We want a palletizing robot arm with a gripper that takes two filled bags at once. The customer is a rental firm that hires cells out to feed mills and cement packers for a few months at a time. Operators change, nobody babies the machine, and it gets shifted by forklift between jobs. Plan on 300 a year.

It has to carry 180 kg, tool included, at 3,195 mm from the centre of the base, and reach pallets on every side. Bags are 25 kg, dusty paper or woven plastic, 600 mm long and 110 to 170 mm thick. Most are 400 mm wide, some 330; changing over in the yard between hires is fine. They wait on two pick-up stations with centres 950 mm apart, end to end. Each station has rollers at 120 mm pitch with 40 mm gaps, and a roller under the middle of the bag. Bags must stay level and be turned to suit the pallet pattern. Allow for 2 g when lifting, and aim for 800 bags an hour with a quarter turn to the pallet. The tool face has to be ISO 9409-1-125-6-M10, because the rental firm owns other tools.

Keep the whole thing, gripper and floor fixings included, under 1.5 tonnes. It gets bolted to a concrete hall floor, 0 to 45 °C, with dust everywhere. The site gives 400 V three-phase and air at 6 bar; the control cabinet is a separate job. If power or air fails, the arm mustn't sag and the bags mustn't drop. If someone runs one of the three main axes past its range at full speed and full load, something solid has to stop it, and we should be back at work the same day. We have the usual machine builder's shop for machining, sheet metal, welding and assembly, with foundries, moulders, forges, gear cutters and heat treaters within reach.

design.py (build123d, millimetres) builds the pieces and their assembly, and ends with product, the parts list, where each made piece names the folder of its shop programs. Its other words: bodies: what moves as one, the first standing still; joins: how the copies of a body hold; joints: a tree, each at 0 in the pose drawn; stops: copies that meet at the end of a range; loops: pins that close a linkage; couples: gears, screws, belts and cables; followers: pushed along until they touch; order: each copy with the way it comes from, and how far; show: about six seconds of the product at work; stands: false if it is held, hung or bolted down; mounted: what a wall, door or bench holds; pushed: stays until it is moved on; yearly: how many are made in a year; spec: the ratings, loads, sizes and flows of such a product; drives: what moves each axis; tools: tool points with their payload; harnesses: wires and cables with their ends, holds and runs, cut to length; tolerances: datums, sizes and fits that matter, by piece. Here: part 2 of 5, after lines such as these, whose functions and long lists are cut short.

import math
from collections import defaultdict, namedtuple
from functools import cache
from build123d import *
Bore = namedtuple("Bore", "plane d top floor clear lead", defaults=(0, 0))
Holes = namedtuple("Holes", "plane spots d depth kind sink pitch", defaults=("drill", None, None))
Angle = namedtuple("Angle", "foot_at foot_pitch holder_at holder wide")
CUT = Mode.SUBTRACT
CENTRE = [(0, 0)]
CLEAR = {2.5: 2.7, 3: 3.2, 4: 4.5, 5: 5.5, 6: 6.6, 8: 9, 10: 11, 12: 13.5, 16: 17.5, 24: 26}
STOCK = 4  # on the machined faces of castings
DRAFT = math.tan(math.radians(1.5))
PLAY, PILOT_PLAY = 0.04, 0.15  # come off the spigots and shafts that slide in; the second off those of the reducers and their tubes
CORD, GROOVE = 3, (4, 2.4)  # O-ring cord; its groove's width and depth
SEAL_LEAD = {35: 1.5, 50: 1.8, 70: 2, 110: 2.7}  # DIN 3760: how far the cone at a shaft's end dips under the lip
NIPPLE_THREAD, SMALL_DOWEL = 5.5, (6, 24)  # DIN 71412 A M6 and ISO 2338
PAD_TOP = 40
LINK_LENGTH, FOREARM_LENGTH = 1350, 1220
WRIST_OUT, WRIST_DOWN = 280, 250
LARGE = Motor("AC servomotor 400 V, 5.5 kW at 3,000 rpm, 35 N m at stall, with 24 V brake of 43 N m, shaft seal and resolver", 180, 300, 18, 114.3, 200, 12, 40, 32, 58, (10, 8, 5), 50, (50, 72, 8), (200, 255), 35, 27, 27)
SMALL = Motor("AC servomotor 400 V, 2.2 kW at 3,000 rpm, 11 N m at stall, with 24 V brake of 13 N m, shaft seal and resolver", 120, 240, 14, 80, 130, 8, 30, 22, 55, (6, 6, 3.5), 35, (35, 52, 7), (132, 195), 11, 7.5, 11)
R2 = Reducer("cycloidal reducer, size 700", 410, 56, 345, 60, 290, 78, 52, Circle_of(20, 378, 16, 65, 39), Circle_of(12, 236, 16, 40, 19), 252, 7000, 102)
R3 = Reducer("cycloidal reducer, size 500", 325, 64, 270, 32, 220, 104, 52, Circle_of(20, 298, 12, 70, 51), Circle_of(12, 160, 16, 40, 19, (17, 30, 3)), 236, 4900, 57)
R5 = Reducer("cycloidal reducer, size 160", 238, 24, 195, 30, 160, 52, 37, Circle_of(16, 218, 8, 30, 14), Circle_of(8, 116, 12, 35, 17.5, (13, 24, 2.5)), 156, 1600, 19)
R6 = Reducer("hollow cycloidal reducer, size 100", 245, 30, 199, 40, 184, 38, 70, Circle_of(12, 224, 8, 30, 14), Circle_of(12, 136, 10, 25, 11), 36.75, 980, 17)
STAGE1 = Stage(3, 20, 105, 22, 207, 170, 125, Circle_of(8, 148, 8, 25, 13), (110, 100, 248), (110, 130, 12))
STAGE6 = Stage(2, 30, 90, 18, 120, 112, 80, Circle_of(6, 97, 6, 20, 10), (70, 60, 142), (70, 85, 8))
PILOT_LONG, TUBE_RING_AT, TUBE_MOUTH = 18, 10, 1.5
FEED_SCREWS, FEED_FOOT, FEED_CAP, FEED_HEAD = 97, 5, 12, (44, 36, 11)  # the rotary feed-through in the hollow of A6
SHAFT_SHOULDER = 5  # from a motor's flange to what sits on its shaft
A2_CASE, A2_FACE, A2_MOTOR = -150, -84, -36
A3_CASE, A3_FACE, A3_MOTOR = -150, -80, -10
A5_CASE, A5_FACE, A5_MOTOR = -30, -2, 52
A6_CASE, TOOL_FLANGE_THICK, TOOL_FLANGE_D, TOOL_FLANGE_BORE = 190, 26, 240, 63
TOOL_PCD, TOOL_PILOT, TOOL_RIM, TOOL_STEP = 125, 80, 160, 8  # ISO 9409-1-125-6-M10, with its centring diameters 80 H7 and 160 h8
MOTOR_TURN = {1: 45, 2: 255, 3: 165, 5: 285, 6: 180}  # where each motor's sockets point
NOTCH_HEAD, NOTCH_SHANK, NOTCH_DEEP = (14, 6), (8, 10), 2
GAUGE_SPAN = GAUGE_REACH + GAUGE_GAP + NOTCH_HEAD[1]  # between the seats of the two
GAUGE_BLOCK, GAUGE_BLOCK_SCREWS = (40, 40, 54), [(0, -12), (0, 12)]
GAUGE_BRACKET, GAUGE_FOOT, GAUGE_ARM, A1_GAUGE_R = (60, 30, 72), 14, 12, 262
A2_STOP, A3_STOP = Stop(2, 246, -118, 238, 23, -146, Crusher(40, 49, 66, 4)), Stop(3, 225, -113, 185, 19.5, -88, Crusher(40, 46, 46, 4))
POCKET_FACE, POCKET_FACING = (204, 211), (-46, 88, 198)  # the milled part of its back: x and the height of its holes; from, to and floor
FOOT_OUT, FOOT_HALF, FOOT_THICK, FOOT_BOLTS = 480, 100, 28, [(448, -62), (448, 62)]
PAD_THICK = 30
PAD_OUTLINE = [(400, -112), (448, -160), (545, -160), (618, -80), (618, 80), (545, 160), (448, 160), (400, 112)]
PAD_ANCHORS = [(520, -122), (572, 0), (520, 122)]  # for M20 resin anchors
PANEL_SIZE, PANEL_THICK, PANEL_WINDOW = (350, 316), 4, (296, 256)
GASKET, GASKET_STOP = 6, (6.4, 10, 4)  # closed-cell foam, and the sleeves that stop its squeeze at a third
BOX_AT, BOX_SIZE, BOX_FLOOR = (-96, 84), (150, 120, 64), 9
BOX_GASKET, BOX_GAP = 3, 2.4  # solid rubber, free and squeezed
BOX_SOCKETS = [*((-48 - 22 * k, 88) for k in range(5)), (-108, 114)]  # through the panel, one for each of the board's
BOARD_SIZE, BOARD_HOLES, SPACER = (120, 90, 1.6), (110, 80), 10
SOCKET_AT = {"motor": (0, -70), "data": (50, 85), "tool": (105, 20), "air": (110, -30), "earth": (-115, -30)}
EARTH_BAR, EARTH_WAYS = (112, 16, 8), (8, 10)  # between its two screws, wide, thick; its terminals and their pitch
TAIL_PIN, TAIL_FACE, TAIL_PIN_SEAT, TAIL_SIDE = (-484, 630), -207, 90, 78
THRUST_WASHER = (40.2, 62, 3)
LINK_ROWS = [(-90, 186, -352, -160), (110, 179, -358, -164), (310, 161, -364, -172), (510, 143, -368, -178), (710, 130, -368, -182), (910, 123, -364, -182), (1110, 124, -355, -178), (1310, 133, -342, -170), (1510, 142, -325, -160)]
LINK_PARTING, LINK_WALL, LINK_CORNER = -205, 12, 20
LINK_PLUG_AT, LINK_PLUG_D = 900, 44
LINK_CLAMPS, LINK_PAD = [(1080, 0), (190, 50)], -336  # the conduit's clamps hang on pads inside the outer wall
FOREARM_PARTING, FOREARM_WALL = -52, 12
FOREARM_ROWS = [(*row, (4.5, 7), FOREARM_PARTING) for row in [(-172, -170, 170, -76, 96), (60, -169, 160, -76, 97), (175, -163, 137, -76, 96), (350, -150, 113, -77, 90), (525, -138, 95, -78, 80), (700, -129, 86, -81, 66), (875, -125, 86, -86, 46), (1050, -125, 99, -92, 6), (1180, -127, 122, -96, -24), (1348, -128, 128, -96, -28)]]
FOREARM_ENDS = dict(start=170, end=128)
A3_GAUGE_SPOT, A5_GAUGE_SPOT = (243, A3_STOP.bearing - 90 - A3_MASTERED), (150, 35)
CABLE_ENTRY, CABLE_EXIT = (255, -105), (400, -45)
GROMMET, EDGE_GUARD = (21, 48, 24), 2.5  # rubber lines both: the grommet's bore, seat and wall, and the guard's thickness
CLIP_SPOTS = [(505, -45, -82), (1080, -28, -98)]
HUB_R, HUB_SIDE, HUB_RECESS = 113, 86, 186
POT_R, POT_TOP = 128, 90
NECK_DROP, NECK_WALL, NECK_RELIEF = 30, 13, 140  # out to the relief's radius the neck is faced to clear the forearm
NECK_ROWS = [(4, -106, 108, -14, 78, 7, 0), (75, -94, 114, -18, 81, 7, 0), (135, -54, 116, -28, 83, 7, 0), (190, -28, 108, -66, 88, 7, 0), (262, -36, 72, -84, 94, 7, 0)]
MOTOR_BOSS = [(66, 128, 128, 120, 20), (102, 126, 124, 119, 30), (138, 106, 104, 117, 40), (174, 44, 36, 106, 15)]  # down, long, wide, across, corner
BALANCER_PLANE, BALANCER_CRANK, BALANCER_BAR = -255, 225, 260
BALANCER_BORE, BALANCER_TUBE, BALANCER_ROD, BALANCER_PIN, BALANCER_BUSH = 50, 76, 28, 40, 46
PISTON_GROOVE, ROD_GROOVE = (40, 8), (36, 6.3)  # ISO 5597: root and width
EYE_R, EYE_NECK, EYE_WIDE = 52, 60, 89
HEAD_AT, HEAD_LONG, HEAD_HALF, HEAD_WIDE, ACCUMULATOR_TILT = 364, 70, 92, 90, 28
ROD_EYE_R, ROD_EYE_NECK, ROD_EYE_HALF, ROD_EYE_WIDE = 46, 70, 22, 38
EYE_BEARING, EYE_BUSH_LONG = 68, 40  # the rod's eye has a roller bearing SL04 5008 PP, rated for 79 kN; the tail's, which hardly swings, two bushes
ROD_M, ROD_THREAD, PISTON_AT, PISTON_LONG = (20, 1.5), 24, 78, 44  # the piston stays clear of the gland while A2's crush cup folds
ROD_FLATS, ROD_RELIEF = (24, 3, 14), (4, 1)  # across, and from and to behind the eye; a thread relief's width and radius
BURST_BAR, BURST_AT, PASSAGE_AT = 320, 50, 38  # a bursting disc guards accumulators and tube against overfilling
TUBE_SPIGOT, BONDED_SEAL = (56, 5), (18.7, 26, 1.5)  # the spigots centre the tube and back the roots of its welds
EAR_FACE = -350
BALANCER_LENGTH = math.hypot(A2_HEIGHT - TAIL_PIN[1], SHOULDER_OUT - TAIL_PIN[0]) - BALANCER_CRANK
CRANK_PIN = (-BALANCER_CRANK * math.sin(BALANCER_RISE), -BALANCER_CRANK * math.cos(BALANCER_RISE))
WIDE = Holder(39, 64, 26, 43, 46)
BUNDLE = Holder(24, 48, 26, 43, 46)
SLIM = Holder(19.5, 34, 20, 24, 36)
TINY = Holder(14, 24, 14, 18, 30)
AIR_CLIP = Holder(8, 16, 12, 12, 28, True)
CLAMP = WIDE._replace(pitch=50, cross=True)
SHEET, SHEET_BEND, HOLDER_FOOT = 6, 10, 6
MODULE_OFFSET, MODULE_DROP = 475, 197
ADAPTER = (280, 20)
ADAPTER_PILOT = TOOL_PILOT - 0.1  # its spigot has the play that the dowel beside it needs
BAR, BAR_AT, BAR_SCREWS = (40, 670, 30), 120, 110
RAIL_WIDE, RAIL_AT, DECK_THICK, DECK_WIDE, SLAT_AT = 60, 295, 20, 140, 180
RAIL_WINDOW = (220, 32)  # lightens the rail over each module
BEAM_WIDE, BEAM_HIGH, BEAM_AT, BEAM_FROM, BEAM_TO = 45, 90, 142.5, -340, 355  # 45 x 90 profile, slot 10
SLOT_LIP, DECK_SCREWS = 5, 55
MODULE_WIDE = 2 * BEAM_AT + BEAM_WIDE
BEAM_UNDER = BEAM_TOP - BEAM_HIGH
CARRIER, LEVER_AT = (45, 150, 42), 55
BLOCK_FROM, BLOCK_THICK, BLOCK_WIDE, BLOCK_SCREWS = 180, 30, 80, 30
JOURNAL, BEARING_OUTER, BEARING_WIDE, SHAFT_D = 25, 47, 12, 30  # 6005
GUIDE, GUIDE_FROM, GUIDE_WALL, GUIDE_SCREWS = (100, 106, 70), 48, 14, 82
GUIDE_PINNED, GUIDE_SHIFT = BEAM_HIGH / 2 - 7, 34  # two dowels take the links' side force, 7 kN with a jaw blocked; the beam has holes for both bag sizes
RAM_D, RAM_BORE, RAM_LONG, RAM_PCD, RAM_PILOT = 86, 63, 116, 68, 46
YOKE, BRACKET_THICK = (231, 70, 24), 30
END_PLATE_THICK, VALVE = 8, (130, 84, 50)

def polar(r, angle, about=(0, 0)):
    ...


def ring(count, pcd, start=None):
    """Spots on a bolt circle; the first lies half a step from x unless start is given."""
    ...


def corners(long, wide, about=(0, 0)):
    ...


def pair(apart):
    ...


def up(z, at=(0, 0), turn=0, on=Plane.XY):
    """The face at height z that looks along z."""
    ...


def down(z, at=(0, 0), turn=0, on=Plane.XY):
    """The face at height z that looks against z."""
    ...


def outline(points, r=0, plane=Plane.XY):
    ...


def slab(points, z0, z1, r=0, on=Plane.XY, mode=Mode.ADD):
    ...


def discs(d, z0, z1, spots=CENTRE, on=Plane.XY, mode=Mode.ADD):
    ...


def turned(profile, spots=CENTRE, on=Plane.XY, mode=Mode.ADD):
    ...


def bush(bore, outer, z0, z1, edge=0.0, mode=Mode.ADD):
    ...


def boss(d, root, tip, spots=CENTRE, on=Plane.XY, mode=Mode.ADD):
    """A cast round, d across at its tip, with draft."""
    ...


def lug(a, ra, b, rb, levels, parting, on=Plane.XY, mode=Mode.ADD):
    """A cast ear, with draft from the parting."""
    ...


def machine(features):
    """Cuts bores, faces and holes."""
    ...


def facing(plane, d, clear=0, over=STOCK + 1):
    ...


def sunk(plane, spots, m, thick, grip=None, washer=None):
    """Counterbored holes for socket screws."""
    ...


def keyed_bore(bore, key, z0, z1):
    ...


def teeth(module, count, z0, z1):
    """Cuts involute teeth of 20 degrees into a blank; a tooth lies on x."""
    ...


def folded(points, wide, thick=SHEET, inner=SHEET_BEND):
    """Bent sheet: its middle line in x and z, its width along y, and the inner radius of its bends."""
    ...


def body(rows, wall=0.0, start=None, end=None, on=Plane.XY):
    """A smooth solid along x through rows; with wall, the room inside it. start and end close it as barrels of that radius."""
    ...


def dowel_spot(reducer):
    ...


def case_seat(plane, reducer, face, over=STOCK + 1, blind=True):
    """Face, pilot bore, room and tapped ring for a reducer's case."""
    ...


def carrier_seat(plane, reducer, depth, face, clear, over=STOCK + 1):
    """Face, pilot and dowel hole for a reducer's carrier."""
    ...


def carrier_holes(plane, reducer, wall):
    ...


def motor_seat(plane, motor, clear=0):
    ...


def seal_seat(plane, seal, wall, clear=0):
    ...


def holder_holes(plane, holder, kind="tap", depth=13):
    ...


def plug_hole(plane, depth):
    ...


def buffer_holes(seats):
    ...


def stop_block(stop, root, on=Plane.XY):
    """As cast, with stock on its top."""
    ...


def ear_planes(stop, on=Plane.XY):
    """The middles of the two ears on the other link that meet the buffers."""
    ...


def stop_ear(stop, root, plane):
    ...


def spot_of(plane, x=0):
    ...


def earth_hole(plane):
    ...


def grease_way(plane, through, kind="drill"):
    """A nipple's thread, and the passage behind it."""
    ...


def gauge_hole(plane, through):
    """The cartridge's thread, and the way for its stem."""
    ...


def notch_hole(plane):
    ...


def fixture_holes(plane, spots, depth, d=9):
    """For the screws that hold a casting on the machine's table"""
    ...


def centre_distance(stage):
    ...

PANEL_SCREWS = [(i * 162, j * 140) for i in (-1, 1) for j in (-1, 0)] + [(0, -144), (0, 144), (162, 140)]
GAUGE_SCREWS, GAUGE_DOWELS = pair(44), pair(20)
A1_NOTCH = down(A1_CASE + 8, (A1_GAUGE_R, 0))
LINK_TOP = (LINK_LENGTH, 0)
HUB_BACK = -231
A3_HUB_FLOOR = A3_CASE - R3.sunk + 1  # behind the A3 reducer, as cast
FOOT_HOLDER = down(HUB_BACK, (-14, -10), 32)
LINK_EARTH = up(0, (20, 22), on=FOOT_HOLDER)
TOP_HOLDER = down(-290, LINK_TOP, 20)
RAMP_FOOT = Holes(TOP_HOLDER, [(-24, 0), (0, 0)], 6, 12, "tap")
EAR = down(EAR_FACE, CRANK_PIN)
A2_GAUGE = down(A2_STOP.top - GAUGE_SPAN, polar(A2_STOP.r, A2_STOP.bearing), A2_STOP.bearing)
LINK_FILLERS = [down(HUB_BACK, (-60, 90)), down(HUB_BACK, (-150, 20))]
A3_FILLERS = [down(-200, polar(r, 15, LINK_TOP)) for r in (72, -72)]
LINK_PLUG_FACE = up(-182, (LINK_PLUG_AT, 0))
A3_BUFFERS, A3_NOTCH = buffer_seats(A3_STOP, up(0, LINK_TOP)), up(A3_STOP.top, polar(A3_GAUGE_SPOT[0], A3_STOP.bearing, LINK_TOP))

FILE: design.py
LINK_SIDE = buffer_holes(A3_BUFFERS)
LINK_FIXTURE = fixture_holes(up(-165), corners(820, 150, (670, 0)), 205, 8)
LINK_INNER = [*case_seat(up(A2_CASE), R2, 430), *case_seat(up(A3_CASE, LINK_TOP), R3, 336),
              facing(up(A3_STOP.top, polar(A3_STOP.r, A3_STOP.bearing, LINK_TOP)), 102), notch_hole(A3_NOTCH),
              facing(LINK_PLUG_FACE, 56, 30), Bore(LINK_PLUG_FACE, LINK_PLUG_D, 0, -LINK_WALL - 3, 30, 1)]
LINK_SPARE_HOLES = Holes(down(-362, (190, -50), 90), pair(CLAMP.pitch), 8, 20, "tap through")  # for the user's hose packs
LINK_CLAMP_HOLES = [sunk(down(-362, spot, 90), pair(CLAMP.pitch), 6, LINK_PAD + 362, 14) for spot in LINK_CLAMPS]
LINK_OUTER = [LINK_SPARE_HOLES, *LINK_CLAMP_HOLES, facing(EAR, 84), Holes(EAR, CENTRE, BALANCER_PIN, 200, "ream through"), Holes(EAR, pair(60), 6, 14, "tap"), facing(A2_GAUGE, 26), *gauge_hole(A2_GAUGE, 35),
              facing(FOOT_HOLDER, 74), holder_holes(FOOT_HOLDER, WIDE, depth=8), earth_hole(LINK_EARTH), facing(TOP_HOLDER, 80), RAMP_FOOT,
              *(f for face in LINK_FILLERS for f in (facing(face, 30), plug_hole(face, 23))), *(plug_hole(face, 16) for face in A3_FILLERS)]


def link_section(x, half, outer, inner, wall=0):
    half, outer, inner, mid = half - wall, outer + wall, inner - wall, LINK_PARTING
    side = [(half - DRAFT * (mid - outer), outer), (half, mid), (half - DRAFT * (inner - mid), inner)]
    with BuildSketch(Plane.YZ.offset(x)) as sketch:
        Polygon(*side, *((-y, z) for y, z in side[::-1]), align=None)
        fillet([v for v in sketch.vertices() if abs(v.Y - mid) > 1], LINK_CORNER - wall)
    return sketch.sketch


def link_end_cuts(wall=0):
    """The top end slopes from the outer face to the hub."""
    slab([(1385 - 1.3 * wall, -345), (1500 - 1.3 * wall, -215), (1600, -215), (1600, -400), (1385 - 1.3 * wall, -400)], -300, 300, on=Plane.XZ, mode=CUT)
    with BuildPart(mode=Mode.PRIVATE) as beyond:
        slab(corners(300, 500, (LINK_LENGTH + 180, 0)), -400, -100)
        turned([(0, -410), (154 - wall, -410), (160 - wall, LINK_PARTING), (157 - wall, -90), (0, -90)], [LINK_TOP], mode=CUT)
    add(beyond.part, mode=CUT)


@cache
def link_arm_skin():
    mid = LINK_PARTING
    with BuildPart() as skin:
        loft([link_section(*row) for row in LINK_ROWS])
        link_end_cuts()
        slab([(-91, -212), (50, -366), (-91, -366)], -300, 300, on=Plane.XZ, mode=CUT)
        turned([(0, A2_CASE + STOCK), (211, A2_CASE + STOCK), (213, mid), (210, -216), (200, -216), (184, HUB_BACK - STOCK), (0, HUB_BACK - STOCK)])
        turned([(0, A3_CASE + STOCK), (164, A3_CASE + STOCK), (166, mid), (158, mid - 8), (0, mid - 8)], [LINK_TOP])
        lug((62, -128), 70, CRANK_PIN, 50, (EAR_FACE - STOCK, mid, -186), mid)
        for ear in ear_planes(A2_STOP):
            lug(spot_of(ear, -60), 54, spot_of(ear), 40, (mid - 3, mid, -160), mid)
            stop_ear(A2_STOP, -165, ear)
        lug(polar(150, 350), 60, spot_of(ear_planes(A2_STOP)[0]), 36, (mid, A2_CASE - 2), mid)
        lug(spot_of(A2_GAUGE, -50), 28, spot_of(A2_GAUGE), 17, (mid, -168), mid)
        stop_block(A3_STOP, -184, up(0, LINK_TOP))
        boss(R2.spigot - 2 * STOCK - 4, -130, mid + 1, mode=CUT)
        boss(R3.spigot - 2 * STOCK - 4, -130, A3_HUB_FLOOR, [LINK_TOP], mode=CUT)
    return skin.part


@cache
def link_arm_core():
    """The room that the harness runs in: open at the foot, with a slot at the top and a plugged print between."""
    with BuildPart() as core:
        loft([link_section(*row, LINK_WALL) for row in LINK_ROWS])
        link_end_cuts(LINK_WALL)
        slab([(-140, -200), (-80, -200), (40, -346), (-140, -346)], -150, 150, on=Plane.XZ)
        discs(220, -375, -335, [(-38, 20)])
        turned([(0, -100), (216, -100), (216, -216), (200, -216), (184, HUB_BACK - STOCK), (0, HUB_BACK - STOCK)], mode=CUT)
        discs(340, -200, -100, [LINK_TOP], mode=CUT)
        slab(corners(180, 400, (LINK_LENGTH - 190, 0)), -200, -100, mode=CUT)
        lug(polar(-62, 15, LINK_TOP), 36, polar(40, 15, LINK_TOP), 46, (-400, -270), -270)
        lug((-18, 0), 18, (18, 0), 18, (-95, STOCK), -95, TOP_HOLDER, CUT)
        for x, y in LINK_CLAMPS:
            lug((x, y - CLAMP.pitch / 2), 17, (x, y + CLAMP.pitch / 2), 17, (LINK_PAD - 16, LINK_PAD), LINK_PAD - 16, mode=CUT)
        slab([(-130, -150), (35, -150), (130, -205), (130, -300), (-130, -300)], BALANCER_PLANE - 55, BALANCER_PLANE + 23)
        discs(76, EAR_FACE, BALANCER_PLANE - 23, [CRANK_PIN], mode=CUT)
        boss(26, LINK_PARTING, EAR_FACE - 20, [CRANK_PIN])
        boss(31, LINK_PARTING, -160, [CRANK_PIN])
        boss(LINK_PLUG_D - 2 * STOCK - 2, -210, -130, [(LINK_PLUG_AT, 0)])
    return core.part


def make_link_arm():
    with BuildPart() as part:
        add(link_arm_skin())
        add(link_arm_core(), mode=CUT)
        machine([*LINK_INNER, *LINK_OUTER, *LINK_SIDE, LINK_FIXTURE])
    return part.part


# ======== Forearm ========

FOREARM_TIP = (FOREARM_LENGTH, 0)
A3_MOTOR_FACE = up(A3_MOTOR, turn=MOTOR_TURN[3])
CLIP_FACES = [down(z, (x, y), 2) for x, y, z in CLIP_SPOTS]
RING_FOOT = down(A3_FACE, (305, -128), 90)
A3_GAUGE = up(A3_STOP.top + GAUGE_SPAN, polar(*A3_GAUGE_SPOT))
REAR_EAR, FRONT_EAR = ear_planes(A3_STOP, up(0, turn=-90))
A5_GAUGE = down(-94, polar(*A5_GAUGE_SPOT, FOREARM_TIP))
TIP_LUG, TOP_LUG, TOP_LUG_BACK = polar(148, 120, FOREARM_TIP), (232, -170), -68
A5_FILLERS = [down(-94, polar(55, angle, FOREARM_TIP)) for angle in (60, 285)]
FOREARM_PLUG_FACE = down(-84, (880, -30))
GROMMET_FACE = down(-74, CABLE_ENTRY)
FOREARM_SPARE_HOLES = Holes(down(-92), [*corners(460, 96, (785, 28)), (328, 67), (240, 36)], 8, 44, "tap through")  # for the user's hose packs
FOREARM_BACK = [FOREARM_SPARE_HOLES, facing(FOREARM_PLUG_FACE, 56, 30), Bore(FOREARM_PLUG_FACE, LINK_PLUG_D, 0, -FOREARM_WALL - 4, 30, 1),
                facing(GROMMET_FACE, GROMMET[1] + 10, 30, 11), Bore(GROMMET_FACE, GROMMET[1], 0, -GROMMET[2] - 1, 30, 1),
                *carrier_seat(down(A3_FACE), R3, A3_CASE + R3.rise - A3_FACE, 286, 0), *(f for face in CLIP_FACES for f in (facing(face, 62), holder_holes(face, SLIM))),
                facing(RING_FOOT, 66), Holes(RING_FOOT, pair(30), 6, 14, "tap"), facing(A5_GAUGE, 30), *gauge_hole(A5_GAUGE, 43),
                *(f for face in A5_FILLERS for f in (facing(face, 30), plug_hole(face, 32)))]
FOREARM_FRONT = [facing(A3_MOTOR_FACE, 236), *motor_seat(A3_MOTOR_FACE, LARGE), *seal_seat(A3_MOTOR_FACE.offset(-6), LARGE.seal, 31),
                 carrier_holes(up(A3_MOTOR), R3, A3_MOTOR - A3_CASE - R3.rise), *case_seat(up(A5_CASE, FOREARM_TIP), R5, 262, 36)]
FOREARM_GAUGE = [facing(A3_GAUGE, 30, over=7), *gauge_hole(A3_GAUGE, 35)]
FOREARM_FIXTURE = [fixture_holes(up(-25), [TOP_LUG], 45), fixture_holes(up(FOREARM_PARTING + 1), [TIP_LUG], 27)]


def exit_slot(grow, *levels, mode=Mode.ADD):
    x, y = CABLE_EXIT
    lug((x - 35, y), 21 + grow, (x + 40, y), 20 + grow, levels, -40, mode=mode)


@cache
def forearm_skin():
    mid = FOREARM_PARTING
    with BuildPart() as skin:
        add(body(FOREARM_ROWS, **FOREARM_ENDS))
        boss(278, mid, A3_FACE - STOCK)
        boss(R5.outer + 6, mid, A5_CASE + STOCK, [FOREARM_TIP])
        lug(spot_of(REAR_EAR, -85), 54, spot_of(REAR_EAR), 39, (-78, mid, -24), mid)
        for ear in (REAR_EAR, FRONT_EAR):
            stop_ear(A3_STOP, -68, ear)
        lug(polar(140, 235), 58, polar(228, 227), 26, (A3_FACE - 3, mid, -42), mid)
        lug((196, 122), 42, spot_of(A3_GAUGE), 27, (-66, mid, -26), mid)
        lug((104, -116), 26, (142, -114), 26, (70, 98), 70)
        lug((232, -135), 38, TOP_LUG, 20, (TOP_LUG_BACK, mid, -26), mid)
        lug(polar(105, 110, FOREARM_TIP), 30, TIP_LUG, 17, (-76, mid), mid)
        lug(polar(105, A5_GAUGE_SPOT[1], FOREARM_TIP), 26, spot_of(A5_GAUGE), 14, (-80, mid), mid)
        boss(23, -20, 3, on=A5_GAUGE)
        for face in CLIP_FACES:
            boss(54, -26, STOCK, on=face)
        boss(56, -28, STOCK, on=RING_FOOT)
        boss(R3.carrier - 2 * STOCK - 2, A3_FACE - 10, mid - 1, mode=CUT)
        boss(R5.spigot - 2 * STOCK, 0, mid + 1, [FOREARM_TIP], mode=CUT)
        boss(256, 20, A5_CASE + 3, [FOREARM_TIP], mode=CUT)
    return skin.part


@cache
def forearm_core():
    """The room inside, with the A3 motor's opening and the cables' ways in and out."""
    with BuildPart() as core:
        add(body([*FOREARM_ROWS[:8], (1150, -126, 116, -95, -24, *FOREARM_ROWS[7][5:])], FOREARM_WALL, start=FOREARM_ENDS["start"]))
        turned([(0, -110), (120, -110), (120, -44), (143, -44), (143, 20), (0, 20)], [FOREARM_TIP], mode=CUT)
        turned([(0, -90), (175, -90), (175, -58), (128, -50), (114, A3_MOTOR + STOCK), (0, A3_MOTOR + STOCK)], mode=CUT)
        slab(corners(130, 400, (A3_STOP.r - 15, 0)), -90, -50, mode=CUT)
        for face in (*CLIP_FACES, RING_FOOT):
            discs(56, -24, 0, on=face, mode=CUT)
        boss(238, 30, 150)
        boss(GROMMET[1] - 2 * STOCK - 2, -40, -130, [CABLE_ENTRY])
        exit_slot(0, -130, -40)
        boss(LINK_PLUG_D - 2 * STOCK - 2, -30, 40, on=FOREARM_PLUG_FACE)
    return core.part


def make_forearm():
    with BuildPart() as part:
        add(forearm_skin())
        add(forearm_core(), mode=CUT)
        machine([*FOREARM_BACK, *FOREARM_FRONT, *FOREARM_GAUGE, *FOREARM_FIXTURE])
    return part.part


# ======== Wrist housing ========

POT = Plane((WRIST_OUT, 0, 0), (1, 0, 0), (0, -1, 0))  # z up along A6
A6_MOTOR_SPOT = (0, centre_distance(STAGE6))
A5_MOTOR_FACE = up(A5_MOTOR, turn=MOTOR_TURN[5])
A6_MOTOR_FACE = up(STAGE6.motor_face - A6_CASE, A6_MOTOR_SPOT, MOTOR_TURN[6], POT)
POT_LID = up(-POT_TOP, on=POT)
FEED_TAPS = Holes(POT_LID, pair(FEED_SCREWS), 4, 6.5, "tap")
WRIST_HOLDER = up(8, (-52, -78), 20, POT_LID)
A6_FILLERS = [up(0, spot, on=POT_LID) for spot in (polar(76, 10), polar(76, -70))]
A5_NOTCH = down(A5_GAUGE.origin.Z + GAUGE_SPAN, polar(*A5_GAUGE_SPOT))
GAUGE_BLOCK_FACE = down(-A6_CASE, (GAUGE_BLOCK[0] / 2 - GAUGE_SPAN - TOOL_FLANGE_D / 2, 0), on=POT)
WRIST_FIXTURE = fixture_holes(up(44), [polar(146, -7)], 45)
POT_FIXTURE = fixture_holes(down(-A6_CASE, on=POT), [polar(R6.case_screws.pcd / 2, angle) for angle in (-45, 45, 105)], A6_CASE - POT_TOP + STOCK, 6.8)  # three of the case's holes go through, for the spigot fixture
WRIST_BACK = carrier_seat(down(A5_FACE, turn=MOTOR_TURN[5]), R5, A5_CASE + R5.rise - A5_FACE, 2 * NECK_RELIEF, 0, 40) + [facing(A5_NOTCH, 26, over=10), notch_hole(A5_NOTCH)]
WRIST_FRONT = [facing(A5_MOTOR_FACE, 170), *motor_seat(A5_MOTOR_FACE, SMALL), *seal_seat(A5_MOTOR_FACE.offset(-6), SMALL.seal, 25), carrier_holes(up(A5_MOTOR, turn=MOTOR_TURN[5]), R5, A5_MOTOR - A5_CASE - R5.rise)]
WRIST_UNDER = case_seat(down(-A6_CASE, on=POT), R6, 380, 12, blind=False) + [Holes(GAUGE_BLOCK_FACE, GAUGE_BLOCK_SCREWS, 6, 12, "tap")]
WRIST_TOP = [facing(A6_MOTOR_FACE, 176, 64), *motor_seat(A6_MOTOR_FACE, SMALL, 64), facing(POT_LID, 110, 60), *seal_seat(POT_LID, STAGE6.seal, 13, 60), FEED_TAPS,
             facing(WRIST_HOLDER, 60), holder_holes(WRIST_HOLDER, SLIM, depth=12), *(f for face in A6_FILLERS for f in (facing(face, 30), plug_hole(face, 14)))]


@cache
def wrist_housing_skin():
    with BuildPart() as skin:
        add(body(NECK_ROWS, on=up(0, turn=NECK_DROP)))
        turned([(0, A5_FACE - STOCK), (HUB_R - 0.2, A5_FACE - STOCK), (HUB_R, 0), (HUB_R - 2, HUB_SIDE - 14), (HUB_R - 6, HUB_SIDE - 4), (HUB_R - 14, HUB_SIDE), (0, HUB_SIDE)])
        turned([(0, -A6_CASE - STOCK), (POT_R, -A6_CASE - STOCK), (POT_R, -POT_TOP - 3), (POT_R - 6, 3 - POT_TOP), (0, 3 - POT_TOP)], on=POT)
        loft([outline([(u * (1 - 2 * DRAFT * (v - across) / long), v) for u, v in corners(long, wide, (0, across))], r, POT.offset(-y)) for y, long, wide, across, r in MOTOR_BOSS])
        boss(54, -12, 3, on=WRIST_HOLDER)
        boss(23, -26, 3, on=A5_NOTCH)
        lug((112, A6_CASE + STOCK - 16), 16, (165, A6_CASE + STOCK - 17), 16, (-23, 0, 23), 0)
        lug(polar(100, 0), 30, WRIST_FIXTURE.spots[0], 12, (0, 44), 0)
        boss(HUB_RECESS - 6, HUB_SIDE + 20, A5_MOTOR + STOCK, mode=CUT)
        boss(R5.carrier - 2 * STOCK - 2, -50, A5_CASE + R5.rise - STOCK, mode=CUT)
    return skin.part


@cache
def wrist_housing_core():
    """The gear chamber of A6. It reaches into the neck, and leaves a full wall behind the relief, so that the neck is a closed box."""
    seat, back = R6.spigot / 2 - STOCK, A5_FACE + NECK_WALL + 1
    with BuildPart() as core:
        add(body(NECK_ROWS, NECK_WALL, on=up(0, turn=NECK_DROP)))
        turned([(0, -90), (NECK_RELIEF + 51, -90), (NECK_RELIEF + 51, -56), (NECK_RELIEF + 9, back), (HUB_R, back), (HUB_R - 8, back + 8), (HUB_R - 8, 100), (0, 100)], mode=CUT)
        slab(corners(400, 60, (100, A6_CASE + 8)), -100, 100, mode=CUT)
        turned([(0, -200), (POT_R - 6, -200), (POT_R - 6, -156), (seat - 9, -156), (seat - 9, -POT_TOP - 14), (POT_R - 2, -POT_TOP - 14), (POT_R + 10, -50), (0, -50)], on=POT, mode=CUT)
        turned([(0, -A6_CASE - 30), (seat, -A6_CASE - 30), (seat, -POT_TOP - 12), (33, -POT_TOP - 12), (33, -50), (0, -50)], on=POT)
        turned([(0, -144), (18, -144), (36, -131), (36, -50), (0, -50)], [A6_MOTOR_SPOT], POT)
    return core.part


def make_wrist_housing():
    with BuildPart() as part:
        add(wrist_housing_skin())
        add(wrist_housing_core(), mode=CUT)
        machine([*WRIST_BACK, *WRIST_FRONT, *WRIST_UNDER, *WRIST_TOP, WRIST_FIXTURE, POT_FIXTURE])
    return part.part


# ======== Pads, panel and resolver box ========

PAD_HOLES = [Holes(up(PAD_THICK), FOOT_BOLTS, 24, PAD_THICK, "tap through"), Holes(up(PAD_THICK), PAD_ANCHORS, 22, PAD_THICK)]
BOX_SCREWS = corners(BOX_SIZE[0] - 14, BOX_SIZE[1] - 14)
SOCKET_SCREWS = {"motor": (4, 8, corners(130, 32)), **dict.fromkeys(("data", "tool"), (2.5, 8, corners(19.8, 19.8)))}  # Han 24 B; M23 square flange
EARTH_BAR_TAP = Holes(down(0, SOCKET_AT["earth"]), [(EARTH_BAR[0], 0)], 6, PANEL_THICK, "tap through")
PANEL_TAPS = [Holes(up(PANEL_THICK, BOX_AT), BOX_SCREWS, 4, PANEL_THICK, "tap through"), Holes(up(PANEL_THICK), BOX_SOCKETS, 16, PANEL_THICK, "tap through", pitch=1.5),
              *(Holes(up(PANEL_THICK, SOCKET_AT[name]), spots, m, PANEL_THICK, "tap through") for name, (m, _, spots) in SOCKET_SCREWS.items()), EARTH_BAR_TAP]
BOX_POCKET = (BOX_SIZE[0] - 12, BOX_SIZE[1] - 12, 20)
BOX_HOLES = [Holes(up(BOX_SIZE[2]), BOX_SCREWS, CLEAR[4], BOX_SIZE[2]), Holes(up(BOX_FLOOR), corners(*BOARD_HOLES), 3, 4.5, "tap")]


def make_floor_pad():
    with BuildPart() as part:
        slab(PAD_OUTLINE, 0, PAD_THICK, 20)
        machine(PAD_HOLES)
    return part.part


def make_pad_seat():
    with BuildPart() as part:
        slab(corners(90, 206, (449, 0)), 0, PAD_TOP - PAD_THICK, 30)
        discs(CLEAR[24], 0, PAD_TOP, FOOT_BOLTS, mode=CUT)
    return part.part


def make_connector_panel():
    with BuildPart() as part:
        slab(corners(*PANEL_SIZE), 0, PANEL_THICK, 8)
        slab(corners(112, 35, SOCKET_AT["motor"]), 0, PANEL_THICK, 2, mode=CUT)
        for d, spots in ((CLEAR[6], PANEL_SCREWS), (20, [SOCKET_AT["data"], SOCKET_AT["tool"]]), (16.5, [SOCKET_AT["air"]]), (CLEAR[8], [SOCKET_AT["earth"]])):
            discs(d, 0, PANEL_THICK, spots, mode=CUT)
        machine(PANEL_TAPS)
    return part.part


def make_panel_gasket():
    with BuildPart() as part:
        slab(corners(*PANEL_SIZE), 0, GASKET, 8)
        slab(corners(*PANEL_WINDOW), 0, GASKET, 16, mode=CUT)
        discs(GASKET_STOP[1] - 0.5, 0, GASKET, PANEL_SCREWS, mode=CUT)
    return part.part


def make_resolver_box():
    with BuildPart() as part:
        slab(corners(*BOX_SIZE[:2]), 0, BOX_SIZE[2], 7)
        slab(corners(*BOX_POCKET[:2]), BOX_FLOOR, BOX_SIZE[2], BOX_POCKET[2], mode=CUT)
        machine(BOX_HOLES)
    return part.part


def make_box_gasket():
    with BuildPart() as part:
        slab(corners(*BOX_SIZE[:2]), 0, BOX_GASKET, 7)
        slab(corners(*BOX_POCKET[:2]), 0, BOX_GASKET, BOX_POCKET[2], mode=CUT)
        discs(CLEAR[4], 0, BOX_GASKET, BOX_SCREWS, mode=CUT)
    return part.part


def make_resolver_board():
    with BuildPart() as part:
        slab(corners(*BOARD_SIZE[:2]), 0, BOARD_SIZE[2])
        discs(CLEAR[3], 0, BOARD_SIZE[2], corners(*BOARD_HOLES), mode=CUT)
    return part.part


# ======== Input gears of A1 and A6, cable tubes, tool flange ========

def pinion_length(motor):
    return motor.shaft_length - SHAFT_SHOULDER + 1


def tip_diameter(stage, count):
    return stage.module * (count + 2)


def pinion_profile(stage, motor):
    r, hub, wide, long = tip_diameter(stage, stage.pinion) / 2, motor.sleeve / 2, stage.width + 3, pinion_length(motor)
    return [(r, 0), (r, wide), (hub, wide), (hub, long - 0.5), (hub - 0.5, long)]


def wheel_profile(stage):
    r = tip_diameter(stage, stage.wheel) / 2
    return [(r, 0), (r, stage.width)]

def wheel_holes(stage):
    screws = stage.screws
    return [sunk(up(stage.width), ring(screws.count, screws.pcd), screws.m, stage.width, screws.grip)]


def solid_of(profile):
    turned([(0, profile[0][1]), *profile, (0, profile[-1][1])])


def pinion(stage, motor):
    with BuildPart() as part:
        solid_of(pinion_profile(stage, motor))
        teeth(stage.module, stage.pinion, 0, stage.width + 3)
        keyed_bore(motor.shaft, motor.key, 0, pinion_length(motor))
    return part.part


def wheel(stage):
    with BuildPart() as part:
        solid_of(wheel_profile(stage))
        machine([Bore(down(0), stage.pilot, 0, -stage.width, lead=0.5), *wheel_holes(stage)])
        teeth(stage.module, stage.wheel, 0, stage.width)
    return part.part


def make_a1_pinion():
    return pinion(STAGE1, LARGE)


def make_a6_pinion():
    return pinion(STAGE6, SMALL)


def make_a1_wheel():
    return wheel(STAGE1)


def make_a6_wheel():
    return wheel(STAGE6)


def seal_cone(d, end):
    """The lead-in of 22 degrees over which a lip seal goes on."""
    return [(d / 2, end - 2.5 * SEAL_LEAD[d]), (d / 2 - SEAL_LEAD[d], end)]


def cable_tube_profile(stage):
    """Its foot carries an O-ring and is shut in between the reducer's carrier and the link; the lip seal runs on its top."""
    r, long = stage.tube[0] / 2, stage.tube[2]
    foot = r + 2 - PILOT_PLAY / 2
    return [(foot, 0), (foot, 18.8), (foot - 0.5, 19.8), (r, 19.8), *seal_cone(stage.tube[0], long)]


def tube_groove(stage):
    return cable_tube_profile(stage)[0][0] - GROOVE[1], TUBE_RING_AT - GROOVE[0] / 2, TUBE_RING_AT + GROOVE[0] / 2


def cable_tube(stage):
    root, *sides = tube_groove(stage)
    with BuildPart() as part:
        solid_of(cable_tube_profile(stage))
        bush(2 * root, 2 * root + 10, *sides, mode=CUT)
        machine([Bore(Plane.XY, stage.tube[1], stage.tube[2], 0, lead=TUBE_MOUTH), Bore(down(0), stage.tube[1], 0, -5, lead=TUBE_MOUTH)])
    return part.part


def make_a1_cable_tube():
    return cable_tube(STAGE1)


def make_a6_cable_tube():
    return cable_tube(STAGE6)


TOOL_FLANGE_WALL = WRIST_DOWN - A6_CASE - R6.rise
TOOL_SPIGOT = [((TOOL_RIM - PLAY) / 2 - 0.5, 0), ((TOOL_RIM - PLAY) / 2, 0.5), ((TOOL_RIM - PLAY) / 2, TOOL_STEP)]
TOOL_FLANGE_PROFILE = [(TOOL_FLANGE_D / 2 - 1, TOOL_STEP), (TOOL_FLANGE_D / 2, TOOL_STEP + 1), (TOOL_FLANGE_D / 2, TOOL_FLANGE_THICK - 1), (TOOL_FLANGE_D / 2 - 1, TOOL_FLANGE_THICK)]
TOOL_DOWEL = [(-TOOL_PCD / 2, 0)]
A6_NOTCH = Plane((-TOOL_FLANGE_D / 2, 0, (TOOL_STEP + TOOL_FLANGE_THICK) / 2), (0, 1, 0), (-1, 0, 0))
TOOL_FLANGE_HOLES = [carrier_holes(down(0), R6, TOOL_FLANGE_WALL), Holes(down(0), ring(6, TOOL_PCD), 10, TOOL_FLANGE_WALL, "tap through"),
                     Holes(down(0), TOOL_DOWEL, 10, 11, "ream"), Holes(up(TOOL_FLANGE_WALL), dowel_spot(R6), 10, 11, "ream"), notch_hole(A6_NOTCH)]
A6_GAUGE = Plane((-GAUGE_BLOCK[0] / 2, 0, WRIST_DOWN - A6_CASE - A6_NOTCH.origin.Z), (0, 1, 0), (-1, 0, 0))
GAUGE_BLOCK_HOLES = [sunk(up(GAUGE_BLOCK[2]), GAUGE_BLOCK_SCREWS, 6, GAUGE_BLOCK[2], 40), *gauge_hole(A6_GAUGE, GAUGE_BLOCK[0])]


def make_tool_flange():
    with BuildPart() as part:
        solid_of(TOOL_SPIGOT + TOOL_FLANGE_PROFILE)
        machine([Bore(Plane.XY, R6.carrier, TOOL_FLANGE_THICK, TOOL_FLANGE_WALL, lead=1), Bore(down(0), TOOL_PILOT, 0, -TOOL_STEP, lead=1), Bore(down(0), TOOL_FLANGE_BORE, 0, -TOOL_FLANGE_THICK), *TOOL_FLANGE_HOLES])
    return part.part


A1_GAUGE = Plane((0, A1_NOTCH.origin.Z - GAUGE_SPAN - POCKET_FACE[1], A1_GAUGE_R - POCKET_FACE[0]), (1, 0, 0), (0, -1, 0))
GAUGE_BRACKET_SEAT = [Holes(A1_GAUGE, CENTRE, 8, GAUGE_ARM, "tap through")]
GAUGE_BRACKET_FOOT = [Holes(up(GAUGE_FOOT), GAUGE_SCREWS, CLEAR[6], GAUGE_FOOT), Holes(up(GAUGE_FOOT), GAUGE_DOWELS, SMALL_DOWEL[0], GAUGE_FOOT, "ream through")]


def make_gauge_bracket():
    """Dowelled to a face that is milled with the reducer's seat, it holds the cartridge of A1 within 0.2 of its radius."""
    (wide, high, long), seat = GAUGE_BRACKET, A1_GAUGE.origin.Y
    top = seat + GAUGE_ARM
    with BuildPart() as part:
        slab([(top - high, 0), (top, 0), (top, long), (seat, long), (seat, GAUGE_FOOT), (top - high, GAUGE_FOOT)], -wide / 2, wide / 2, on=Plane.YZ)
        machine(GAUGE_BRACKET_SEAT + GAUGE_BRACKET_FOOT)
    return part.part


def make_gauge_block():
    """Hangs under the wrist and points the cartridge of A6 at the tool flange's rim."""
    return bar(*GAUGE_BLOCK, GAUGE_BLOCK_HOLES)


NOTCH_PROFILE = [(NOTCH_SHANK[0] / 2 - 0.5, -NOTCH_SHANK[1]), (NOTCH_SHANK[0] / 2 + 0.012, 1 - NOTCH_SHANK[1]), (NOTCH_SHANK[0] / 2 + 0.012, 0), (NOTCH_HEAD[0] / 2, 0), (NOTCH_HEAD[0] / 2, NOTCH_HEAD[1] - 2), (NOTCH_HEAD[0] / 2 - 2, NOTCH_HEAD[1])]


def make_mastering_notch():
    """The cartridge's pin rides up the chamfer and finds the bottom of the hollow."""
    with BuildPart() as part:
        turned([(0, -NOTCH_SHANK[1]), *NOTCH_PROFILE, (NOTCH_DEEP, NOTCH_HEAD[1]), (0, NOTCH_HEAD[1] - NOTCH_DEEP)])
    return part.part


# ======== Counterbalance ========

HEAD_SLOPE = math.tan(math.radians(ACCUMULATOR_TILT))
HEAD_SIDE = [(44, 0), (HEAD_HALF, (HEAD_HALF - 44) * HEAD_SLOPE), (HEAD_HALF, 54), (58, HEAD_LONG)]
GLAND_SCREWS = ring(4, 90)
PORTS = [Plane((0, side * 70, 26 * HEAD_SLOPE), (1, 0, 0), (0, side * HEAD_SLOPE, -1)) for side in (1, -1)]
PASSAGES = [Plane((0, side * HEAD_HALF, PASSAGE_AT), (1, 0, 0), (0, side, 0)) for side in (1, -1)]
HEAD_FRONT = [Holes(up(HEAD_LONG), GLAND_SCREWS, 10, 20, "tap")]
HEAD_PORTS = [Holes(port, CENTRE, 18, 20, "tap", pitch=1.5) for port in PORTS]
HEAD_PASSAGES = [h for end in PASSAGES for h in (Holes(end, CENTRE, 10, HEAD_HALF - BALANCER_BORE / 2 + 4), Holes(end, CENTRE, 16, 12.5, "tap", pitch=1.5))]
BURST_PORT = Plane((HEAD_WIDE / 2, BURST_AT, PASSAGE_AT), (0, 1, 0), (1, 0, 0))  # blows toward the column
BURST_HOLES = [Holes(BURST_PORT, CENTRE, 16, 12.5, "tap", pitch=1.5), Holes(BURST_PORT, CENTRE, 6, HEAD_WIDE / 2)]
GLAND_SPIGOT, GLAND_FLANGE, GLAND_NOSE = 26, 18, 16
GLAND_PROFILE = [(BALANCER_BORE / 2 - 1.5, -GLAND_SPIGOT), (BALANCER_BORE / 2 - PLAY / 2, 3 - GLAND_SPIGOT), (BALANCER_BORE / 2 - PLAY / 2, 0), (54, 0), (55, 1), (55, GLAND_FLANGE - 1), (54, GLAND_FLANGE), (33, GLAND_FLANGE), (33, GLAND_FLANGE + GLAND_NOSE - 1), (32, GLAND_FLANGE + GLAND_NOSE)]
GLAND_GROOVES = (-14, 8)
GLAND_HOLES = [Holes(up(GLAND_FLANGE), GLAND_SCREWS, CLEAR[10], GLAND_FLANGE)]
ROD_LONG = round(BALANCER_LENGTH - ROD_EYE_NECK - PISTON_AT - PISTON_LONG)
ROD_CORE = ROD_M[0] / 2 - 1.2
ROD_END = [(ROD_CORE, -ROD_THREAD), (ROD_M[0] / 2, 1.2 - ROD_THREAD), (ROD_M[0] / 2, -ROD_RELIEF[0]), (ROD_CORE, -ROD_RELIEF[0]), (ROD_CORE, 0), (BALANCER_ROD / 2 - 1, 0), (BALANCER_ROD / 2 - 0.04, 3)]
PISTON_PROFILE = [(BALANCER_BORE / 2 - inset, z) for inset, z in ((1, 0), (0.04, 2), (0.04, PISTON_LONG - 2), (1, PISTON_LONG))]
SPANNER_HOLES = [Holes(up(PISTON_LONG), pair(34), 6, 8, "blind")]
ROD_EYE_BORE = EYE_BEARING - 0.03  # N7
ROD_EYE_THREAD = [Holes(Plane((ROD_EYE_NECK, 0, ROD_EYE_WIDE / 2), (0, 1, 0), (1, 0, 0)), CENTRE, ROD_M[0], ROD_THREAD + 1, "tap", pitch=ROD_M[1])]
PISTON_THREAD = [Holes(down(0), CENTRE, ROD_M[0], ROD_THREAD + 1, "tap", pitch=ROD_M[1])]
ROD_EYE_GRUB, PISTON_GRUB = (Holes(Plane((x, -r, z), (1, 0, 0), (0, -1, 0)), CENTRE, 6, r - ROD_M[0] / 2 + 1, "tap through")
                             for x, r, z in ((ROD_EYE_NECK - 11, ROD_EYE_HALF, ROD_EYE_WIDE / 2), (0, BALANCER_BORE / 2, 11)))
ROD_EYE_GREASE, EYE_GREASE = (grease_way(Plane((*polar(r, angle), wide / 2), (0, 0, 1), (*polar(1, angle), 0)), r - bore / 2 + 1)
                              for r, angle, wide, bore in ((ROD_EYE_R, -60, ROD_EYE_WIDE, EYE_BEARING), (EYE_R, -90, EYE_WIDE, BALANCER_BUSH)))
TUBE_LONG, RAW_BORE, HONED_FROM = HEAD_AT - EYE_NECK, BALANCER_BORE - 0.2, 10
TUBE_END = [((TUBE_SPIGOT[0] - PLAY) / 2, -TUBE_SPIGOT[1]), ((TUBE_SPIGOT[0] - PLAY) / 2, 0), (BALANCER_TUBE / 2, (BALANCER_TUBE - TUBE_SPIGOT[0]) / 2)]
TUBE_VENT = [Holes(Plane((0, -BALANCER_TUBE / 2, 22), (1, 0, 0), (0, -1, 0)), CENTRE, 8, 15, "tap through")]
HEAD_RECESS, EYE_RECESS = (Bore(face, TUBE_SPIGOT[0], 0, -TUBE_SPIGOT[1], lead=0.5) for face in (down(0), Plane((EYE_NECK, 0, EYE_WIDE / 2), (0, 1, 0), (1, 0, 0))))
TAIL_PIN_HEAD = THRUST_WASHER[2] + EYE_WIDE + 1
TAIL_PIN_PROFILE = [(19, -TAIL_PIN_SEAT), (BALANCER_PIN / 2 - 0.02, 3 - TAIL_PIN_SEAT), (BALANCER_PIN / 2 - 0.02, TAIL_PIN_HEAD), (32, TAIL_PIN_HEAD), (32, TAIL_PIN_HEAD + 7), (31, TAIL_PIN_HEAD + 8)]
TAIL_PIN_THREAD = [Holes(down(-TAIL_PIN_SEAT), CENTRE, 16, 30, "tap")]
CRANK_PIN_PROFILE = [(19, -162), (BALANCER_PIN / 2 - 0.02, -159), (BALANCER_PIN / 2 - 0.02, 0), (38, 0), (38, 7), (37, 8)]
CRANK_PIN_HOLES = [Holes(up(8), pair(60), CLEAR[6], 8)]


def eye(r, neck, neck_half, wide, bore):
    with BuildPart() as part:
        with BuildSketch() as sketch:
            Circle(r)
            Polygon(*corners(neck, 2 * neck_half, (neck / 2, 0)), align=None)
            fillet([v for v in sketch.vertices() if 0 < v.X < neck - 1 and abs(v.Y) > 1], 20)
        extrude(amount=wide)
        machine([Bore(Plane.XY, bore, wide, 0, lead=1), Bore(down(0), bore, 0, -5, lead=1)])
    return part.part


def make_cylinder_eye():
    with BuildPart() as part:
        add(eye(EYE_R, EYE_NECK, EYE_WIDE / 2, EYE_WIDE, BALANCER_BUSH))
        machine([EYE_RECESS, *EYE_GREASE])
    return part.part


def make_rod_eye():
    with BuildPart() as part:
        add(eye(ROD_EYE_R, ROD_EYE_NECK, ROD_EYE_HALF, ROD_EYE_WIDE, ROD_EYE_BORE))
        machine([*ROD_EYE_THREAD, ROD_EYE_GRUB, *ROD_EYE_GREASE])
    return part.part


def make_cylinder_tube():
    with BuildPart() as part:
        solid_of(TUBE_END + [(r, TUBE_LONG - z) for r, z in TUBE_END[::-1]])
        discs(RAW_BORE, -TUBE_SPIGOT[1], HONED_FROM, mode=CUT)
        discs(BALANCER_BORE, HONED_FROM, TUBE_LONG + TUBE_SPIGOT[1], mode=CUT)
        machine(TUBE_VENT)
    return part.part


def make_cylinder_head():
    with BuildPart() as part:
        slab(HEAD_SIDE + [(-y, z) for y, z in HEAD_SIDE[::-1]], -HEAD_WIDE / 2, HEAD_WIDE / 2, 3, Plane.YZ)
        machine([Bore(Plane.XY, BALANCER_BORE, HEAD_LONG, 0, lead=1), HEAD_RECESS, *HEAD_FRONT, *HEAD_PORTS, *HEAD_PASSAGES, *BURST_HOLES])
    return part.part


def make_rod_gland():
    with BuildPart() as part:
        solid_of(GLAND_PROFILE)
        machine([Bore(down(-GLAND_SPIGOT), BALANCER_ROD, 0, -70, lead=1), *GLAND_HOLES])
        outer, inner = GLAND_GROOVES
        bush(BALANCER_BORE - 2 * GROOVE[1], 70, outer - GROOVE[0] / 2, outer + GROOVE[0] / 2, mode=CUT)
        discs(ROD_GROOVE[0], inner - ROD_GROOVE[1] / 2, inner + ROD_GROOVE[1] / 2, mode=CUT)
    return part.part


def make_piston_rod():
    across, near, far = ROD_FLATS
    with BuildPart() as part:
        solid_of(ROD_END + [(r, ROD_LONG - z) for r, z in ROD_END[::-1]])
        fillet([edge for edge in part.edges().filter_by(GeomType.CIRCLE) if math.isclose(edge.radius, ROD_CORE)], ROD_RELIEF[1])
        for spot in pair(across + 10):
            slab(corners(10, BALANCER_ROD, spot), ROD_LONG - far, ROD_LONG - near, mode=CUT)
    return part.part


def make_piston():
    """Its thread is blind, so no oil passes along the rod."""
    with BuildPart() as part:
        solid_of(PISTON_PROFILE)
        bush(PISTON_GROOVE[0], 70, (PISTON_LONG - PISTON_GROOVE[1]) / 2, (PISTON_LONG + PISTON_GROOVE[1]) / 2, mode=CUT)
        machine([*PISTON_THREAD, *SPANNER_HOLES, PISTON_GRUB])
    return part.part


def make_tail_pin():
    with BuildPart() as part:
        solid_of(TAIL_PIN_PROFILE)
        machine(TAIL_PIN_THREAD)
    return part.part


def make_crank_pin():
    with BuildPart() as part:
        solid_of(CRANK_PIN_PROFILE)
        machine(CRANK_PIN_HOLES)
    return part.part


# ======== Cable brackets ========

# The riser leaves the harness 550 mm along A1 to twist in: 336 degrees a metre, where its cables bear 393 and more.
# The air hose bears only 250, so it rises beside the harness to a swivel, and is not twisted
RISER = Angle(43, 36, 245, BUNDLE, 60)
AIR_SWIVEL_AT, AIR_SWIVEL_OUT, AIR_SWIVEL_PORT = 130, 14, 24  # up the riser; its axis from the riser's back, and its ports from its middle
RISER_SWIVEL = holder_holes(Plane((0, 0, AIR_SWIVEL_AT), (0, -1, 0), (-1, 0, 0)), AIR_CLIP, "tap through", SHEET)
RING_BRACKET = Angle(29, 30, 125, WIDE, 50)
OUTRIGGER_OUTLINE = [(30, 12), (-30, 12), (-106, 82), (-180, 82), (-180, 50), (-125, 48), (-50, -8), (-64, -130), (8, -130), (30, -58)]
OUTRIGGER_HOLDERS = [up(SHEET, spot) for spot in ((-145, 67), (-27, -113))]


def angle_taps(angle):
    return [holder_holes(Plane((0, 0, angle.holder_at), (0, 0, 1), (-1, 0, 0)), angle.holder, "tap through", SHEET)]


def angle_legs(angle):
    return SHEET + angle.foot_at + 14, angle.holder_at + angle_taps(angle)[0].spots[-1][0] + 14


def angle_bracket(angle, *taps):
    foot, high = angle_legs(angle)
    with BuildPart() as part:
        folded([(foot, SHEET / 2), (SHEET / 2, SHEET / 2), (SHEET / 2, high)], angle.wide)
        machine([Holes(up(SHEET, (SHEET + angle.foot_at, 0), 90), pair(angle.foot_pitch), CLEAR[6], SHEET), *angle_taps(angle), *taps])
    return part.part


def make_riser_bracket():
    return angle_bracket(RISER, RISER_SWIVEL)


def make_ring_bracket():
    return angle_bracket(RING_BRACKET)


RAMP_FOOT_LONG, RAMP_KNEE, RAMP_LONG, RAMP_ANGLE, RAMP_WIDE = 50, 16, 80, 58, 28
RAMP_SEAT = Plane(Pos(0, 0, SHEET / 2) * Rot(0, -RAMP_ANGLE, 0) * Pos(RAMP_LONG - 34, 0, SHEET / 2))
RAMP_TAPS = [holder_holes(RAMP_SEAT, WIDE, "tap through", SHEET)]
RAMP_HOLES = [Holes(up(SHEET, (-RAMP_KNEE, 0)), RAMP_FOOT.spots, CLEAR[6], SHEET)]


def make_elbow_ramp():
    """Points the conduit out of the link arm, so that A3 twists it more than it bends it."""
    with BuildPart() as part:
        folded([(-RAMP_FOOT_LONG, SHEET / 2), (0, SHEET / 2), polar(RAMP_LONG, RAMP_ANGLE, (0, SHEET / 2))], RAMP_WIDE)
        machine(RAMP_HOLES + RAMP_TAPS)
    return part.part


OUTRIGGER_TAPS = [holder_holes(seat, WIDE, "tap through", SHEET) for seat in OUTRIGGER_HOLDERS]


def make_outrigger():
    with BuildPart() as part:
        slab(OUTRIGGER_OUTLINE, 0, SHEET, 8)
        machine([Holes(up(SHEET), pair(36), CLEAR[6], SHEET), *OUTRIGGER_TAPS])
    return part.part


# ======== Gripper frame ========

BEAM_LINES = [m * MODULE_OFFSET + b * BEAM_AT for m in (1, -1) for b in (1, -1)]
ADAPTER_SPIGOT, FEED_HOLE = 6, outline(corners(FEED_HEAD[0] + 0.3, FEED_HEAD[1] + 0.3), FEED_HEAD[2])
ADAPTER_TOP = [sunk(up(ADAPTER[1]), corners(2 * BAR_AT, 2 * BAR_SCREWS), 10, ADAPTER[1]), Holes(up(ADAPTER[1]), TOOL_DOWEL, 10, 11, "ream"), Holes(up(ADAPTER[1]), ring(6, TOOL_PCD), CLEAR[10], ADAPTER[1])]
BAR_HOLES = [Holes(up(BAR[2]), [(0, -BAR_SCREWS), (0, BAR_SCREWS)], 10, BAR[2], "tap through"), sunk(up(BAR[2]), [(0, -RAIL_AT), (0, RAIL_AT)], 12, BAR[2], 16)]
JUNCTION_SCREWS = pair(100)
RAIL_HOLES = [sunk(up(DECK_THICK), [(x, 0) for x in BEAM_LINES], 8, DECK_THICK, 9), Holes(up(DECK_THICK), pair(2 * BAR_AT), 12, DECK_THICK, "tap through"),
              Holes(up(DECK_THICK), JUNCTION_SCREWS, 6, DECK_THICK, "tap through")]
HOSES_AT = 70
SLAT_HOLES = [sunk(up(DECK_THICK), pair(2 * BEAM_AT), 8, DECK_THICK, 9), Holes(up(DECK_THICK), corners(2 * HOSES_AT, TINY.pitch), 6, DECK_THICK, "tap through")]
PRESS_SCREWS = corners(100, 34)
DECK_HOLES = [sunk(up(DECK_THICK), corners(2 * BEAM_AT, 2 * DECK_SCREWS) + PRESS_SCREWS, 8, DECK_THICK, 9)]
BEAM_LONG = BEAM_TO - BEAM_FROM
BEAM_CORES, BEAM_CORE_D = [(0, -BEAM_WIDE / 2), (0, BEAM_WIDE / 2)], 10.2
BEAM_TAPS = [Holes(end, BEAM_CORES, 12, 30, "tap") for end in (up(BEAM_LONG), down(0))]
BEAM_DOWELS = [Holes(Plane((-BEAM_WIDE / 2, GUIDE_PINNED, shift - BEAM_FROM), (0, 0, 1), (-1, 0, 0)), pair(GUIDE_SCREWS), SMALL_DOWEL[0], SMALL_DOWEL[1] - GUIDE_WALL + 0.5, "ream") for shift in (0, GUIDE_SHIFT)]
CARRIER_HOLES = [sunk(up(CARRIER[2]), [(0, -BLOCK_SCREWS), (0, BLOCK_SCREWS)], 8, CARRIER[2], 24)]
CARRIER_SHIFT = BLOCK_FROM + BLOCK_THICK / 2 - MODULE_WIDE / 2 - CARRIER[0] / 2
CARRIER_CLAMPS = [Holes(Plane((CARRIER[0] / 2 - CARRIER_SHIFT, 0, BEAM_WIDE / 2), (0, 1, 0), (1, 0, 0)), pair(2 * LEVER_AT) + CENTRE, CLEAR[8], CARRIER[0])]
BLOCK_TAPS = [Holes(Plane((0, BEAM_UNDER, BLOCK_THICK / 2), (1, 0, 0), (0, 1, 0)), pair(2 * BLOCK_SCREWS), 8, 19, "tap")]
BLOCK_BORES = [Bore(up(BLOCK_THICK), BEARING_OUTER - 0.02, 0, -BEARING_WIDE, lead=0.5), Bore(up(BLOCK_THICK), 41, -BEARING_WIDE, -BLOCK_THICK)]
VALVE_SCREWS = corners(116, 60)
END_PLATE_TAPS = [Holes(up(END_PLATE_THICK), VALVE_SCREWS, 6, END_PLATE_THICK, "tap through")]
TRUNNION, TRUNNION_BUSH, TRUNNION_LONG = 16, 20, 50
BRACKET_HOLES = [sunk(up(BRACKET_THICK), BEAM_CORES, 12, BRACKET_THICK, 16)]
BRACKET_EYE = [Holes(Plane((BEAM_WIDE / 2, 0, BRACKET_THICK / 2), (0, 1, 0), (1, 0, 0)), CENTRE, TRUNNION_BUSH, BEAM_WIDE, "ream through")]
YOKE_HOLES = [sunk(up(YOKE[2]), ring(4, RAM_PCD), 8, YOKE[2], 14), Bore(up(YOKE[2]), RAM_PILOT, 0, -YOKE[2] - 0.5, lead=0.5)]
YOKE_TAPS = [Holes(Plane((side * YOKE[0] / 2, 0, YOKE[2] / 2), (0, 1, 0), (side, 0, 0)), CENTRE, 12, 22, "tap") for side in (1, -1)]


def bar(long, wide, thick, holes, r=0, about=(0, 0)):
    with BuildPart() as part:
        slab(corners(long, wide, about), 0, thick, r)
        machine(holes)
    return part.part


def make_adapter_plate():
    top = ADAPTER[1] + ADAPTER_SPIGOT
    with BuildPart() as part:
        slab(corners(ADAPTER[0], ADAPTER[0]), 0, ADAPTER[1], 4)
        solid_of([(ADAPTER_PILOT / 2, ADAPTER[1]), (ADAPTER_PILOT / 2, top - 0.5), (ADAPTER_PILOT / 2 - 0.5, top)])
        extrude(FEED_HOLE, top, mode=CUT)
        machine(ADAPTER_TOP)
    return part.part


def make_cross_bar():
    return bar(*BAR, BAR_HOLES)


def make_frame_rail():
    """Of steel: a module with its bag at 2 g bends it with 82 MPa at the cross bar's screw."""
    with BuildPart() as part:
        with BuildSketch():
            Rectangle(2 * MODULE_OFFSET + MODULE_WIDE, RAIL_WIDE)
            with Locations(*pair(2 * MODULE_OFFSET)):
                SlotOverall(*RAIL_WINDOW, mode=CUT)
        extrude(amount=DECK_THICK)
        machine(RAIL_HOLES)
    return part.part


def make_deck_plate():
    return bar(MODULE_WIDE, DECK_WIDE, DECK_THICK, DECK_HOLES)


def make_deck_slat():
    return bar(MODULE_WIDE, RAIL_WIDE, DECK_THICK, SLAT_HOLES)


def beam_section():
    """Outline with six T-slots, and the hollow in its middle."""
    w, h = BEAM_WIDE / 2, BEAM_HIGH / 2
    slot = [(-5, 0), (-5, SLOT_LIP), (-9.5, SLOT_LIP), (-9.5, 9), (-6, 13), (6, 13), (9.5, 9), (9.5, SLOT_LIP), (5, SLOT_LIP), (5, 0)]
    half = [(1.5 - w, -h), *((u, v - h) for u, v in slot), (w - 1.5, -h), (w, 1.5 - h), *((w - v, at + u) for at in (-w, w) for u, v in slot), (w, h - 1.5)]
    return half + [(-x, -y) for x, y in half], [(-19.5, -10), (-7, -10), (-5, -14), (5, -14), (7, -10), (19.5, -10), (19.5, 10), (7, 10), (5, 14), (-5, 14), (-7, 10), (-19.5, 10)]


def make_beam():
    rim, hollow = beam_section()
    with BuildPart() as part:
        slab(rim, 0, BEAM_LONG)
        slab(hollow, 0, BEAM_LONG, mode=CUT)
        discs(BEAM_CORE_D, 0, BEAM_LONG, BEAM_CORES, mode=CUT)
        machine(BEAM_TAPS + BEAM_DOWELS)
    return part.part


def make_block_carrier():
    return bar(*CARRIER, CARRIER_HOLES + CARRIER_CLAMPS, about=(-CARRIER_SHIFT, 0))


def make_bearing_block():
    return bar(BLOCK_WIDE, 2 * BEAM_UNDER, BLOCK_THICK, BLOCK_BORES + BLOCK_TAPS, 3)
